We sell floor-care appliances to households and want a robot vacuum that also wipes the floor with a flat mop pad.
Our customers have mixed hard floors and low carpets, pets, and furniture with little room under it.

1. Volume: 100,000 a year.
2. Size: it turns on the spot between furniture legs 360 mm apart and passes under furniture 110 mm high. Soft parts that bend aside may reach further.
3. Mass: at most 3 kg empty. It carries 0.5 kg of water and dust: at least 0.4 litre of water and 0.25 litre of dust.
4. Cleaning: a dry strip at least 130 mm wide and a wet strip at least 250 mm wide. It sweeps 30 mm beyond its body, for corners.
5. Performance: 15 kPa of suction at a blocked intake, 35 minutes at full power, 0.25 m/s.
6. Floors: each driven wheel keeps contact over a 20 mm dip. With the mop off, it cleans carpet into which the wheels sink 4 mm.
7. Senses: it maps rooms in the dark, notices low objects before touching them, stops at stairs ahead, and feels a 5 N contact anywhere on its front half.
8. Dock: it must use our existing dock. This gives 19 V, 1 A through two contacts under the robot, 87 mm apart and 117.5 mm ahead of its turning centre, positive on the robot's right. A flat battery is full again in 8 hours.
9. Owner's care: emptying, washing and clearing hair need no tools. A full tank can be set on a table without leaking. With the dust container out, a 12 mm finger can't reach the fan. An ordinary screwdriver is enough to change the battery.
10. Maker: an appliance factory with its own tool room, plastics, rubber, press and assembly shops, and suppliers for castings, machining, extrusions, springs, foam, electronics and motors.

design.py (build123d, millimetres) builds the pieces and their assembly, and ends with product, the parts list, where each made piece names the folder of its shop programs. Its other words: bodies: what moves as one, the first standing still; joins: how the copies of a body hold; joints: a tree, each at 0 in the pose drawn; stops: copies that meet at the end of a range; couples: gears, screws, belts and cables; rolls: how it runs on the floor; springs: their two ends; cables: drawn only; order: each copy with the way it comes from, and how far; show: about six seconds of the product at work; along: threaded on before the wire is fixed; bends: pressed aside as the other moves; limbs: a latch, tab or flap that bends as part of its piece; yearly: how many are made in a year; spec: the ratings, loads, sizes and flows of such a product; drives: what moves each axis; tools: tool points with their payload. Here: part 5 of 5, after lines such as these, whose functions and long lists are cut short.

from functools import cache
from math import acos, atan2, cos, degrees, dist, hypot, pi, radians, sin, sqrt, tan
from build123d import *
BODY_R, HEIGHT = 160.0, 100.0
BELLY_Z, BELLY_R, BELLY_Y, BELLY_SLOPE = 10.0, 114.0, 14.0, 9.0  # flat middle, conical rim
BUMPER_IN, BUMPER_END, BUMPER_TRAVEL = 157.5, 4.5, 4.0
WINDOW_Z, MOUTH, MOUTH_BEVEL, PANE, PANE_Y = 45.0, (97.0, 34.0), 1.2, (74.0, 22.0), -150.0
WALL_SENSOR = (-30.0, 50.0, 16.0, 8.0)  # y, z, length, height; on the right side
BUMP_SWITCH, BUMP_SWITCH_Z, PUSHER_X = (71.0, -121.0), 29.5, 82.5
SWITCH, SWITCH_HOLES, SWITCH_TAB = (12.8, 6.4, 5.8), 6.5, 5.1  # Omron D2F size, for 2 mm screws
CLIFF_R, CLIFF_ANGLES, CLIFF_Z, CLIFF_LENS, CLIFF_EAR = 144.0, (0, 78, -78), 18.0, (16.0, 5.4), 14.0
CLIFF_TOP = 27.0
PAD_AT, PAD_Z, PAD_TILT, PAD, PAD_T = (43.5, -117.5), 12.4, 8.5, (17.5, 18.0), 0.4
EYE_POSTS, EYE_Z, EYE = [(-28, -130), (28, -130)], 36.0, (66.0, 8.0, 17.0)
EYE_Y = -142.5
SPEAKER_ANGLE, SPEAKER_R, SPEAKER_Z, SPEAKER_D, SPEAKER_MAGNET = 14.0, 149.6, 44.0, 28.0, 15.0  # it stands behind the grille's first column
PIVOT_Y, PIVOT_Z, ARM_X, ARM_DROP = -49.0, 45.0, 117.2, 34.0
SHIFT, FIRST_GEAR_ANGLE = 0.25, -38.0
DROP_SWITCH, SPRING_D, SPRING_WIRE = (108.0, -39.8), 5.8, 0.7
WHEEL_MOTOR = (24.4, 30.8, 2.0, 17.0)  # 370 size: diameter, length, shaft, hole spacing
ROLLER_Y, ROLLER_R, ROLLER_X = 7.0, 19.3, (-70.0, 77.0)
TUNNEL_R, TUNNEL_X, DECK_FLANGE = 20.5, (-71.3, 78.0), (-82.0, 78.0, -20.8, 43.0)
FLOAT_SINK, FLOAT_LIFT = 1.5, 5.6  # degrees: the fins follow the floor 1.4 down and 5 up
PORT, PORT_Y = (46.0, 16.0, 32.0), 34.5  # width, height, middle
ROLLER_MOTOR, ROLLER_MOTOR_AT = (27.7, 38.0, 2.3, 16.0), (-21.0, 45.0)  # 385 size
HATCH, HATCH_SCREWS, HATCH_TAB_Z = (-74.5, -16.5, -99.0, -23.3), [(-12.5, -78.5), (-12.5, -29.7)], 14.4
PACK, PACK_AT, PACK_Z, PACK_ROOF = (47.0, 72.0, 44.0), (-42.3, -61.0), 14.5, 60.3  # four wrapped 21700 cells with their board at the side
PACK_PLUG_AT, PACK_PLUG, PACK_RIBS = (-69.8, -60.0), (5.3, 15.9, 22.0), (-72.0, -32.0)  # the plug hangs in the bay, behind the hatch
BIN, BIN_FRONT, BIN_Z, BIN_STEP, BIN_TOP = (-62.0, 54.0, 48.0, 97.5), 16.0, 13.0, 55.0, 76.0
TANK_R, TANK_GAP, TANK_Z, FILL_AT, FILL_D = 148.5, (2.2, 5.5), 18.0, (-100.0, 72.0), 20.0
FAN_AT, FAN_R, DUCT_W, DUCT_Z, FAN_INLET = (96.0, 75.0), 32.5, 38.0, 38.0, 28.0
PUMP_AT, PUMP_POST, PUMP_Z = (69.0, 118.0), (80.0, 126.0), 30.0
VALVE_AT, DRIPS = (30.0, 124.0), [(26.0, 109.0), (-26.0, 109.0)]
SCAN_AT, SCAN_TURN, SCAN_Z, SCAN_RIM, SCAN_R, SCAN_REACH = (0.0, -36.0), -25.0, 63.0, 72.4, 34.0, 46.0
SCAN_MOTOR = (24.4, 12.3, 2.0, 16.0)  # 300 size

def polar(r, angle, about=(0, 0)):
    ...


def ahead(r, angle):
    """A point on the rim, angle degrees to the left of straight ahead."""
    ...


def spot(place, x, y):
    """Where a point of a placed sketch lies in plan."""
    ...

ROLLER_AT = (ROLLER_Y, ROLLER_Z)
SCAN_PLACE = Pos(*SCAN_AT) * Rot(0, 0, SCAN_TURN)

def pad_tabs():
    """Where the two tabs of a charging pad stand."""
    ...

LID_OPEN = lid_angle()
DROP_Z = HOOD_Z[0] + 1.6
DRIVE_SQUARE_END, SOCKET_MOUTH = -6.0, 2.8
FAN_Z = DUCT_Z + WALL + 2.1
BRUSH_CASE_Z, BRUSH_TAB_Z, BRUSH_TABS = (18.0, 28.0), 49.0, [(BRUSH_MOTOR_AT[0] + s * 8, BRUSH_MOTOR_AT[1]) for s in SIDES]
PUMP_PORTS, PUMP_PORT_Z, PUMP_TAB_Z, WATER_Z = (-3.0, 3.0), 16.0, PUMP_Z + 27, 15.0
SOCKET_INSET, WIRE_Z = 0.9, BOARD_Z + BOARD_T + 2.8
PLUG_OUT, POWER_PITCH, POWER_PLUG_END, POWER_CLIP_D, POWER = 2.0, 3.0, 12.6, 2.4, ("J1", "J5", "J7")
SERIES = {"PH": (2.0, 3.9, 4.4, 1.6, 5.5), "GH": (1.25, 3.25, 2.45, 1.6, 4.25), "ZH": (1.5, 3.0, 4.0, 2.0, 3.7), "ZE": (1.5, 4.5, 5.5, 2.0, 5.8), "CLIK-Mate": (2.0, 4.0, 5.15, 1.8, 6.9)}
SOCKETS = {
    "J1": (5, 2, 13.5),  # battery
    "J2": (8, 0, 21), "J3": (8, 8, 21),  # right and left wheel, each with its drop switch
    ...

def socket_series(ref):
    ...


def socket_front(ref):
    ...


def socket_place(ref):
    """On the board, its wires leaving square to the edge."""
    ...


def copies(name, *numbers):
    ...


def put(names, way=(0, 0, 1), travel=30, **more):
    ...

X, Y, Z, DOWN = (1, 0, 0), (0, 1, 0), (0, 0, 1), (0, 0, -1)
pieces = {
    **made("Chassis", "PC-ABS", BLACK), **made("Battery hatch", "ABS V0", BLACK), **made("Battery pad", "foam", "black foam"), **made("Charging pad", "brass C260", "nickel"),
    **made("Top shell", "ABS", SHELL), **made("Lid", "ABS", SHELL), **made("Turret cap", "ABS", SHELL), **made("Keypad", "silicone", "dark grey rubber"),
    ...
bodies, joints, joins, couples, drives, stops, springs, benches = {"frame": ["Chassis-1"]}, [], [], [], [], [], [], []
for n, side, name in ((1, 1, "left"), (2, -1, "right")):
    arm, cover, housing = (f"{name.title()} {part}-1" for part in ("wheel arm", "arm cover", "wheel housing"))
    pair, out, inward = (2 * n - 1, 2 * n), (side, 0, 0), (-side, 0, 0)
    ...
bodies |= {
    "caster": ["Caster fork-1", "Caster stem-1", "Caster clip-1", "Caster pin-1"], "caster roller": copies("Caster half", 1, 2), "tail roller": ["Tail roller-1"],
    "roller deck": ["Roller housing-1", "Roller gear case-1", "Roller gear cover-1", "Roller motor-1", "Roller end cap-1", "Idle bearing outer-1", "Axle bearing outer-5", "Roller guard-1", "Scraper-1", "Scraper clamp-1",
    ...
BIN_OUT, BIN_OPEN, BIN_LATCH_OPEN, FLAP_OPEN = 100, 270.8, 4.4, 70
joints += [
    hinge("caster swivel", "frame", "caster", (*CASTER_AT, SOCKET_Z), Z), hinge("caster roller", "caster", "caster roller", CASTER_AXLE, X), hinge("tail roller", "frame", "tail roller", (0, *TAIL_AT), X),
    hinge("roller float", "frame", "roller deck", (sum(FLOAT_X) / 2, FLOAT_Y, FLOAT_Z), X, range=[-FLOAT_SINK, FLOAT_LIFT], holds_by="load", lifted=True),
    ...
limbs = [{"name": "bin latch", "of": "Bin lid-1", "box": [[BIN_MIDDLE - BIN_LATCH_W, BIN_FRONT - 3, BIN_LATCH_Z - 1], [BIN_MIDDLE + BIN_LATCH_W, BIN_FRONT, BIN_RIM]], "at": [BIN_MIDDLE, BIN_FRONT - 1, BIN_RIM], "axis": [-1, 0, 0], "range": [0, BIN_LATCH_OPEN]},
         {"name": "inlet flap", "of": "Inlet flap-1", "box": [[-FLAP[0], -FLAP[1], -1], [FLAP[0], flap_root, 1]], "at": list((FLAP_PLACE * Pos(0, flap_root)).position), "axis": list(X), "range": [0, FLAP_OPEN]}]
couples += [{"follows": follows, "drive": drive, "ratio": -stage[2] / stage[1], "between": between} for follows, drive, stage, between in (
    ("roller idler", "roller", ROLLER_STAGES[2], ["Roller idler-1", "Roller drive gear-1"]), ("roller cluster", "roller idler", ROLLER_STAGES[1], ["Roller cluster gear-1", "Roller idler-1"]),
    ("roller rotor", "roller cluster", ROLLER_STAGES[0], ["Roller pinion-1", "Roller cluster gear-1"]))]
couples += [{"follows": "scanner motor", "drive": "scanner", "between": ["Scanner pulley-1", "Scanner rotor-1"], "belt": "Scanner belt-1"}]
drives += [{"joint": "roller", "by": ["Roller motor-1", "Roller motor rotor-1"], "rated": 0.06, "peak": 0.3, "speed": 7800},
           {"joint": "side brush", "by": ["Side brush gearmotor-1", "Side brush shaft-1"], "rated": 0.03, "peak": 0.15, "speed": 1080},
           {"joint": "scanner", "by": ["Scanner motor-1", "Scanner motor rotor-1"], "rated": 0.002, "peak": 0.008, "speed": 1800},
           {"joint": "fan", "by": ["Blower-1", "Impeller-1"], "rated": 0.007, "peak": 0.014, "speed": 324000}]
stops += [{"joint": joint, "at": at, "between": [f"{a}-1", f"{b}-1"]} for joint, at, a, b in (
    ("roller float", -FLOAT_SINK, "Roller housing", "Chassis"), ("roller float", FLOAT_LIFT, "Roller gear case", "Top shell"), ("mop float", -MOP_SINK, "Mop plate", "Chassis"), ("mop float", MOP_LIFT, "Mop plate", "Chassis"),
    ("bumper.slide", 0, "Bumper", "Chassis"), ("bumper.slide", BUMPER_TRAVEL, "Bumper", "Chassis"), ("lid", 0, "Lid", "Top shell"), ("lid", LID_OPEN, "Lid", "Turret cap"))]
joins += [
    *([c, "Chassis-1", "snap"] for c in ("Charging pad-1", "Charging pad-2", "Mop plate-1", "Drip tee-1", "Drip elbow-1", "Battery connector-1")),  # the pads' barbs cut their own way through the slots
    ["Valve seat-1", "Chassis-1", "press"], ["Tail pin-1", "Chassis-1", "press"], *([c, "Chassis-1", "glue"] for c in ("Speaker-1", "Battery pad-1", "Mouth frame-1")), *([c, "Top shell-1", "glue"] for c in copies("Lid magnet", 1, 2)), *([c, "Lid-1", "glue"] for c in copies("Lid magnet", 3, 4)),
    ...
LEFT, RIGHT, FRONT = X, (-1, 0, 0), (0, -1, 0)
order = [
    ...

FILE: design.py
    put(["Left leaf spring-1", "Right leaf spring-1"], travel=40), put(copies("Leaf screw", 1, 2), travel=45),
    put(["Side brush gearmotor-1", "Side brush shaft-1"], travel=70), put(copies("Gearmotor screw", 1, 2), travel=55), put("Object sensor-1", travel=40), put(copies("Sensor screw", 1, 2), travel=45),
    put("Speaker-1", travel=45), put("Water pump-1", travel=60), put("Pump screw-1", travel=50), put("Duct cover-1", travel=40), put("Fan gasket-1", travel=35), put(["Blower-1", "Impeller-1"], travel=35), put(copies("Blower screw", 1, 2, 3), travel=45),
    put("@board", travel=15), put(copies("Board screw", *range(1, 6)), travel=20),
    {"put": ["@bumper"], "path": [[0, 0, 2.6], [0, -60, 0]]},
    put("@bin", travel=70), put("@tank", travel=70), put("@top", travel=70), put(copies("Case screw", *range(1, 10)), DOWN, 70),
    put("Bumper strip-1", DOWN, 20), put(copies("Strip screw", *range(1, 9)), DOWN, 25),
    put("Battery-1", DOWN, 62), {"put": ["Battery hatch-1"], "turn": {"at": [HATCH[0], PACK_AT[1], BELLY_Z + 1], "axis": list(Y), "angle": 9}, "path": [[2.5, 0, -0.4], [0, 0, -25]]}, put(copies("Hatch screw", 1, 2), DOWN, 22),
    {"put": ["@roller"], "turn": {"at": [ROLLER_X[1] - SOCKET_MOUTH - 1.1, *ROLLER_AT], "axis": list(Y), "angle": -7.5}, "path": [[-5.6, 0, -0.75], [0, 0, -45]]},
    put("@guard", DOWN, 20), put("@side brush", DOWN, 15), put("@mop", DOWN, 20),
]


# ---- Wiring
BEND, WIRE, FINE_WIRE, HOSE, UNDER_BOARD = 3.3, 1.2, 0.8, 3.5, 55.0
POLES = ((1, "red plastic"), (-1, "black plastic"))
CORES = (*POLES, (0, "white plastic"))


def lead(d, finish, *way):
    """A cable along straight runs, bent round at BEND diameters. A point names the body that it is fast to, unless
    that is the frame; at a "free" one the cable hangs loose between two bodies."""
    on = [p[0] if isinstance(p[0], str) else "frame" for p in way]
    at = [Vector(*p[-3:]) for p in way]
    runs = [(b - a).normalized() for a, b in zip(at, at[1:])]
    through = [(on[0], at[0], runs[0])]
    for body, corner, a, b in zip(on[1:], at[1:], runs, runs[1:]):
        reach = BEND * d * tan(radians(a.get_angle(b) / 2))
        through += [(body, corner - a * reach, a), (body, corner + b * reach, b)] if body != "free" else []
    through.append((on[-1], at[-1], runs[-1]))
    return {"d": d, "finish": finish, "through": [[body, [round(v, 2) for v in p], [round(v, 3) for v in run]] for body, p, run in through]}


def ribbon(d, row, *way):
    """Plus, minus and a signal side by side along one way. row: where each leaves the plug's row of contacts."""
    at = [Vector(*p[-3:]) for p in way]
    runs = [(b - a).normalized() for a, b in zip(at, at[1:])]
    along = Vector(0, 0, 1).cross(runs[0]).normalized()
    across = along * d
    steps = [across]
    for a, b in zip(runs, runs[1:]):
        mitre = (a + b).normalized()
        steps.append(across - a * (across.dot(mitre) / a.dot(mitre)))
        across -= mitre * (2 * across.dot(mitre))
    lane = lambda v: [along * v] * 2 + [step * (sorted(row).index(v) - 1) for step in steps[2:] + [across]]
    return [lead(d, colour, *((*p[:-3], *(q + shift)) for p, q, shift in zip(way, at, lane(v)))) for v, (_, colour) in zip(row, CORES)]


def plug(ref, out, along=0.0):
    """Where a wire leaves this plug, along its row of contacts, and a point out further on."""
    return [(*spot(socket_place(ref), along, -(POWER_PLUG_END if ref in POWER else socket_front(ref) + PLUG_OUT) - run), WIRE_Z) for run in (0, out)]


def half_pitch(ref):
    return SERIES[socket_series(ref)][0] / 2


def contacts(ref, *pins):
    """How far along the plug's row these contacts lie; a Micro-Fit counts from the other end."""
    return [(2 * pin - SOCKETS[ref][0] - 1) * (-POWER_PITCH / 2 if ref in POWER else half_pitch(ref)) for pin in pins]


def beside(pole, *points):
    """The way of one wire of a pair."""
    return [tuple(v + 0.5 * pole for v in p) for p in points]


def drop_onto(at, z, height):
    return [(*at, height), (*at, z)]


def switch_tab(at, side, pole):
    return (side * (at[0] + pole * SWITCH_TAB), at[1] + SWITCH[1] / 2 + 2.2)


SCAN_MOTOR_PLACE = SCAN_PLACE * Pos(SCAN_REACH, 0) * Rot(0, 0, 90)
WHEEL_PLUG = (ARM_X - WHEEL_MOTOR[1] - 4.6, *polar(11, FIRST_GEAR_ANGLE + 180 - 8, (PIVOT_Y, PIVOT_Z)))
ROLLER_TAB_X, PAD_TAB_Y = TUNNEL_X[1] - ROLLER_MOTOR[1] - 3.5, PAD_AT[1] + pad_tabs()[1]

# Rails: PACK 14.4 V (12 to 16.8) from the battery (J1, two 8.5 A contacts a pole) through the 15 A fuse F1; VBAT from PACK through the main switch Q5:
# 6.2 A running, 12 A with roller and wheels at their peak; 5 V, 1.2 A from the step-down U4, fed by VBAT or by the dock; 3.3 V, 0.5 A from U5.
# The start key turns Q5 on and U1 holds it; off, the pack feeds nothing. Q7 and Q8 switch the sensors' 5 V and 3.3 V off while it sleeps.
# The dock's 19 V, 1 A (J16) wakes U1 and feeds the charger U9, which needs no program: 0.8 A, then 16.8 V, also into a pack that has cut off.
# The battery has its own protection and thermistor; U1 reads that and the charge current, and halts the charge when the pack is hot or cold.
# Wheel motors: H-bridges U2 and U3, which limit them to 1 A (0.9 N m at the wheel); their Hall encoders and drop switches: inputs of U1 (J2, J3).
# Roller (J5, 8.5 A contacts; 5 A at its peak), side brush (J15), pump (J8) and scanner motor (J4): low-side switches Q1 to Q4, each with its diode.
# U1 reads both brushes' current, the roller's through the amplifier U10 (0.4 V an ampere), and stops a jammed one; the side brush also has
# the resettable fuse F2. Speaker (J6): amplifier U8.
# Blower (J7, 8.5 A contacts): its own driver on VBAT, 3.8 A (4.6 A at 12 V), with speed command and tachometer.
# Scanner (J4) and object sensor (J17): switched 5 V and a serial line to the Linux module U6 (128 MB), which keeps the map and has the radio.
# Cliff and wall sensors (J9 to J12): switched 3.3 V and an analogue input. Bumper switches (J13, J14): inputs.
# Stop: either key makes U1 switch all drives off; a cliff or the bumper reverses the wheels. A drop switch trips in the last 3 degrees
# of its arm's 34 and stops the drives after 2 s, so that a sill doesn't.
# The ranging module has no lead: coils feed it, and its data leave as light. The speaker sounds through the grille.
cables = [
    # battery: plus on contacts 1 and 2, thermistor on 3, minus on 4 and 5; in the bay's connector contact 1 is the front one
    *(lead(1.6, colour, *plug("J1", 8 - 2 * k, along), (PACK_PLUG_AT[0] + 2 * k, plug("J1", 8 - 2 * k)[1][1], WIRE_Z), *drop_onto((PACK_PLUG_AT[0], PACK_PLUG_AT[1] - along), PACK_ROOF + 2.8, WIRE_Z + 3.4 + 2 * k))
      for (k, colour), along in zip(CORES, contacts("J1", 2, 4, 3))),
    # the pack's lead and the scanner's hang in loops, so that the pack comes out and the top shell lifts before they are unplugged
    *ribbon(1.6, (-1.6, 1.6, 0), (PACK_AT[0] - PACK[0] / 2, PACK_PLUG_AT[1] + 20, 46), *((PACK_PLUG_AT[0] - 2, PACK_PLUG_AT[1] + 20, z) for z in (46, 19)), *drop_onto(PACK_PLUG_AT, PACK_ROOF + 1.8 - PACK_PLUG[2], 19)),
    *ribbon(1.5, contacts("J7", 1, 4, 2), *plug("J7", 4.4), (64, -66.5, WIRE_Z), (64, 24, WIRE_Z), (FAN_AT[0] - 4, 51, WIRE_Z), (FAN_AT[0] - 4, FAN_AT[1] - 15, WIRE_Z)),
    *ribbon(1.0, contacts("J17", 1, 4, 2), *plug("J17", 10.4), (0, EYE_Y + EYE[1] / 2, EYE_Z + EYE[2])),
    *ribbon(0.8, contacts("J4", 3, 5, 4), *plug("J4", 5), (*plug("J4", 5, 2)[1][:2], 32), (-9, -67, 32), (-9, -67, 59.9), (*spot(SCAN_PLACE, 0, -22), 59.9), (*spot(SCAN_PLACE, 0, -9), 59.9)),
    *ribbon(0.8, contacts("J10", 1, 3, 2), *plug("J10", 8.2), (-22, -131.5, 50), (-22, -132.5, CLIFF_TOP + 1.2), (-17, -CLIFF_R, CLIFF_TOP + 1.2), (-CLIFF_LENS[0] / 2 - 0.7, -CLIFF_R, CLIFF_TOP + 1.2)),
    *ribbon(0.8, contacts("J12", 1, 3, 2), *plug("J12", 6.5), (-121.5, -88.5, 63), (-138.5, -62, 63), ("free", -149, WALL_SENSOR[0], 72), ("bumper", -149, WALL_SENSOR[0], WALL_SENSOR[1] + WALL_SENSOR[3] / 2 + 1.5)),
    # water: from the tank's valve through the pump to both drip nozzles
    lead(HOSE, "clear", (VALVE_AT[0] + 12, VALVE_AT[1], WATER_Z), (VALVE_AT[0] + 15, VALVE_AT[1], WATER_Z), *((PUMP_AT[0] - x, PUMP_AT[1] + PUMP_PORTS[1], PUMP_PORT_Z) for x in (15, 12))),
    lead(HOSE, "clear", *((PUMP_AT[0] - x, PUMP_AT[1] + PUMP_PORTS[0], PUMP_PORT_Z) for x in (12, 16)), *((DRIPS[0][0] + x, DRIPS[0][1], WATER_Z) for x in (12, 8))),
    lead(HOSE, "clear", (DRIPS[0][0] - 8, DRIPS[0][1], WATER_Z), (DRIPS[1][0] + 8, DRIPS[1][1], WATER_Z)),
]
for side, name, wheel, encoder, cliff, bump in ((1, "left", "J3", (6, 5, 7), "J9", "J13"), (-1, "right", "J2", (3, 4, 2), "J11", "J14")):
    start, corner = plug(wheel, 20)
    cables += [*ribbon(1.2, contacts(wheel, *encoder), start, ("free", *corner), (f"{name} arm", side * WHEEL_PLUG[0], *WHEEL_PLUG[1:])),
               *ribbon(0.8, contacts(cliff, 1, 3, 2), *plug(cliff, 22.5), (side * 138, -62, WIRE_Z), *drop_onto(ahead(CLIFF_R, side * CLIFF_ANGLES[1]), CLIFF_TOP + 2.2, WIRE_Z))]
    for pole, colour in POLES:
        leaving = plug(bump, 5, -side * pole * half_pitch(bump))
        cables += [lead(WIRE, colour, *plug(wheel, 6 + pole, side * (pole - 6)), (side * (DROP_SWITCH[0] + pole * SWITCH_TAB), -58, 73.4), *drop_onto(switch_tab(DROP_SWITCH, side, pole), DROP_Z + SWITCH[2] / 2 + 0.6, 73.4)),
                   lead(FINE_WIRE, colour, *leaving, (*leaving[1][:2], UNDER_BOARD), *drop_onto(switch_tab(BUMP_SWITCH, side, pole), BUMP_SWITCH_Z + SWITCH[2] / 2 + 0.6, UNDER_BOARD - 7))]
for pole, colour in POLES:
    by_contact = dict(POLES)[-pole]  # on the small two-way plugs plus is contact 1, at the row's low end
    down = lambda ref, z, along=pole: [*plug(ref, 5, along), (*plug(ref, 5, along)[1][:2], z)]
    tab_z = ROLLER_MOTOR_AT[1] + pole * (ROLLER_MOTOR[0] / 2 - 3)
    cables += [
        lead(WIRE, colour, *down("J5", 48 + pole, 1.5 * pole), *beside(pole, (14, -52, 48)), ("free", 14, ROLLER_MOTOR_AT[0], tab_z), ("roller deck", ROLLER_TAB_X, ROLLER_MOTOR_AT[0], tab_z)),
        lead(WIRE, by_contact, *down("J15", UNDER_BOARD, pole * half_pitch("J15")), *drop_onto(BRUSH_TABS[pole > 0], BRUSH_TAB_Z, UNDER_BOARD)),
        lead(WIRE, by_contact, *plug("J8", 2, pole), *beside(pole, (65, -66, 70.8)), (65 - pole, 104, 70.8), *drop_onto((PUMP_AT[0] - 4 * pole, PUMP_AT[1]), PUMP_TAB_Z, 70.8)),
        lead(FINE_WIRE, by_contact, *down("J6", 57 + pole, pole * half_pitch("J6")), (100, -68.7, 57 + pole), (136.3, -68.7, 57 + pole), (136.3, -45, 64 + pole), (136.3, 22, 64 + pole),
             *drop_onto(polar(SPEAKER_R + 1.4, SPEAKER_ANGLE + pole), SPEAKER_Z + SPEAKER_D / 2 - 0.3, 64 + pole)),
        lead(WIRE, colour, *down("J4", 40 + pole, pole - 3), *drop_onto(spot(SCAN_MOTOR_PLACE, pole * (SCAN_MOTOR[0] / 2 - 3), 0), SCAN_Z - SCAN_MOTOR[1] - 3.5, 40 + pole)),
        lead(WIRE, by_contact, *down("J16", UNDER_BOARD + 2), *beside(pole, (20 + 6 * pole, -121, UNDER_BOARD + 2)), (pole * 34, -119, UNDER_BOARD + 2), *drop_onto((pole * PAD_AT[0], PAD_TAB_Y), PAD_Z + 3.6, UNDER_BOARD + 2)),
    ]
product = {
    "name": "Robot vacuum with mop pad", "yearly": 100000,
    "pieces": pieces, "bodies": bodies, "joins": joins, "joints": joints, "stops": stops, "couples": couples, "drives": drives, "springs": springs, "limbs": limbs, "cables": cables, "order": order,
    "bends": [[c, "Bumper-1"] for c in ("Left leaf spring-1", "Right leaf spring-1", "Bumper switch lever-1", "Bumper switch lever-2")]
             + [["Drop switch lever-1", "Left wheel arm-1"], ["Drop switch lever-2", "Right wheel arm-1"]]  # the levers swing on hinges in their switches
             + [["Suction collar-1", "Roller housing-1"], ["Suction collar-1", "Dust bin-1"], ["Mop pad-1", "Chassis-1"], ["Mop pad-2", "Chassis-1"]],
    "rolls": {"along": list(FRONT), "wheels": [["left wheel", "Tyre-1"], ["right wheel", "Tyre-2"], ["caster roller", "Caster half-1", "Caster half-2"]]},
    "tools": [{"on": "Chassis-1", "at": [-30, 95, WINDOW_Z], "payload_kg": 0.5}],  # a full tank and bin
    "show": [
        {"move": {"roll": 240, "side brush": 1080, "roller": 1440, "scanner": 1440, "fan": 2880}, "seconds": 2, "steady": True},
        {"move": {"bumper.slide": BUMPER_TRAVEL, "roller float": FLOAT_LIFT, "side brush": 1260, "roller": 1680, "scanner": 1680, "fan": 3360}, "seconds": 0.4, "steady": True},
        {"move": {"bumper.slide": 0, "roller float": 0, "roll": 60, "side brush": 2160, "roller": 2880, "scanner": 2880, "fan": 5760}, "seconds": 1.6, "steady": True},
        {"move": {"lid": LID_OPEN}, "seconds": 0.9}, {"move": {"bin": 70}, "seconds": 0.7}, {"move": {"bin": 0}, "seconds": 0.5}, {"move": {"lid": 0}, "seconds": 0.6},
    ],
    "spec": {"size": [2 * BODY_R, 2 * BODY_R, HEIGHT], "grams": 2460, "volts": 14.4,
             "flows": [{"of": "air", "in": [0, PORT_Y - 4, PORT[2]], "out": [FAN_AT[0] + FAN_R + 5, FAN_AT[1] - 11, FAN_Z + 7], "open": {"inlet flap": FLAP_OPEN}},
                       {"of": "water", "in": [*FILL_AT, BIN_TOP - 10], "out": [VALVE_AT[0] + 11, VALVE_AT[1], WATER_Z]}]},  # it goes on through hoses and pump to both nozzles
}
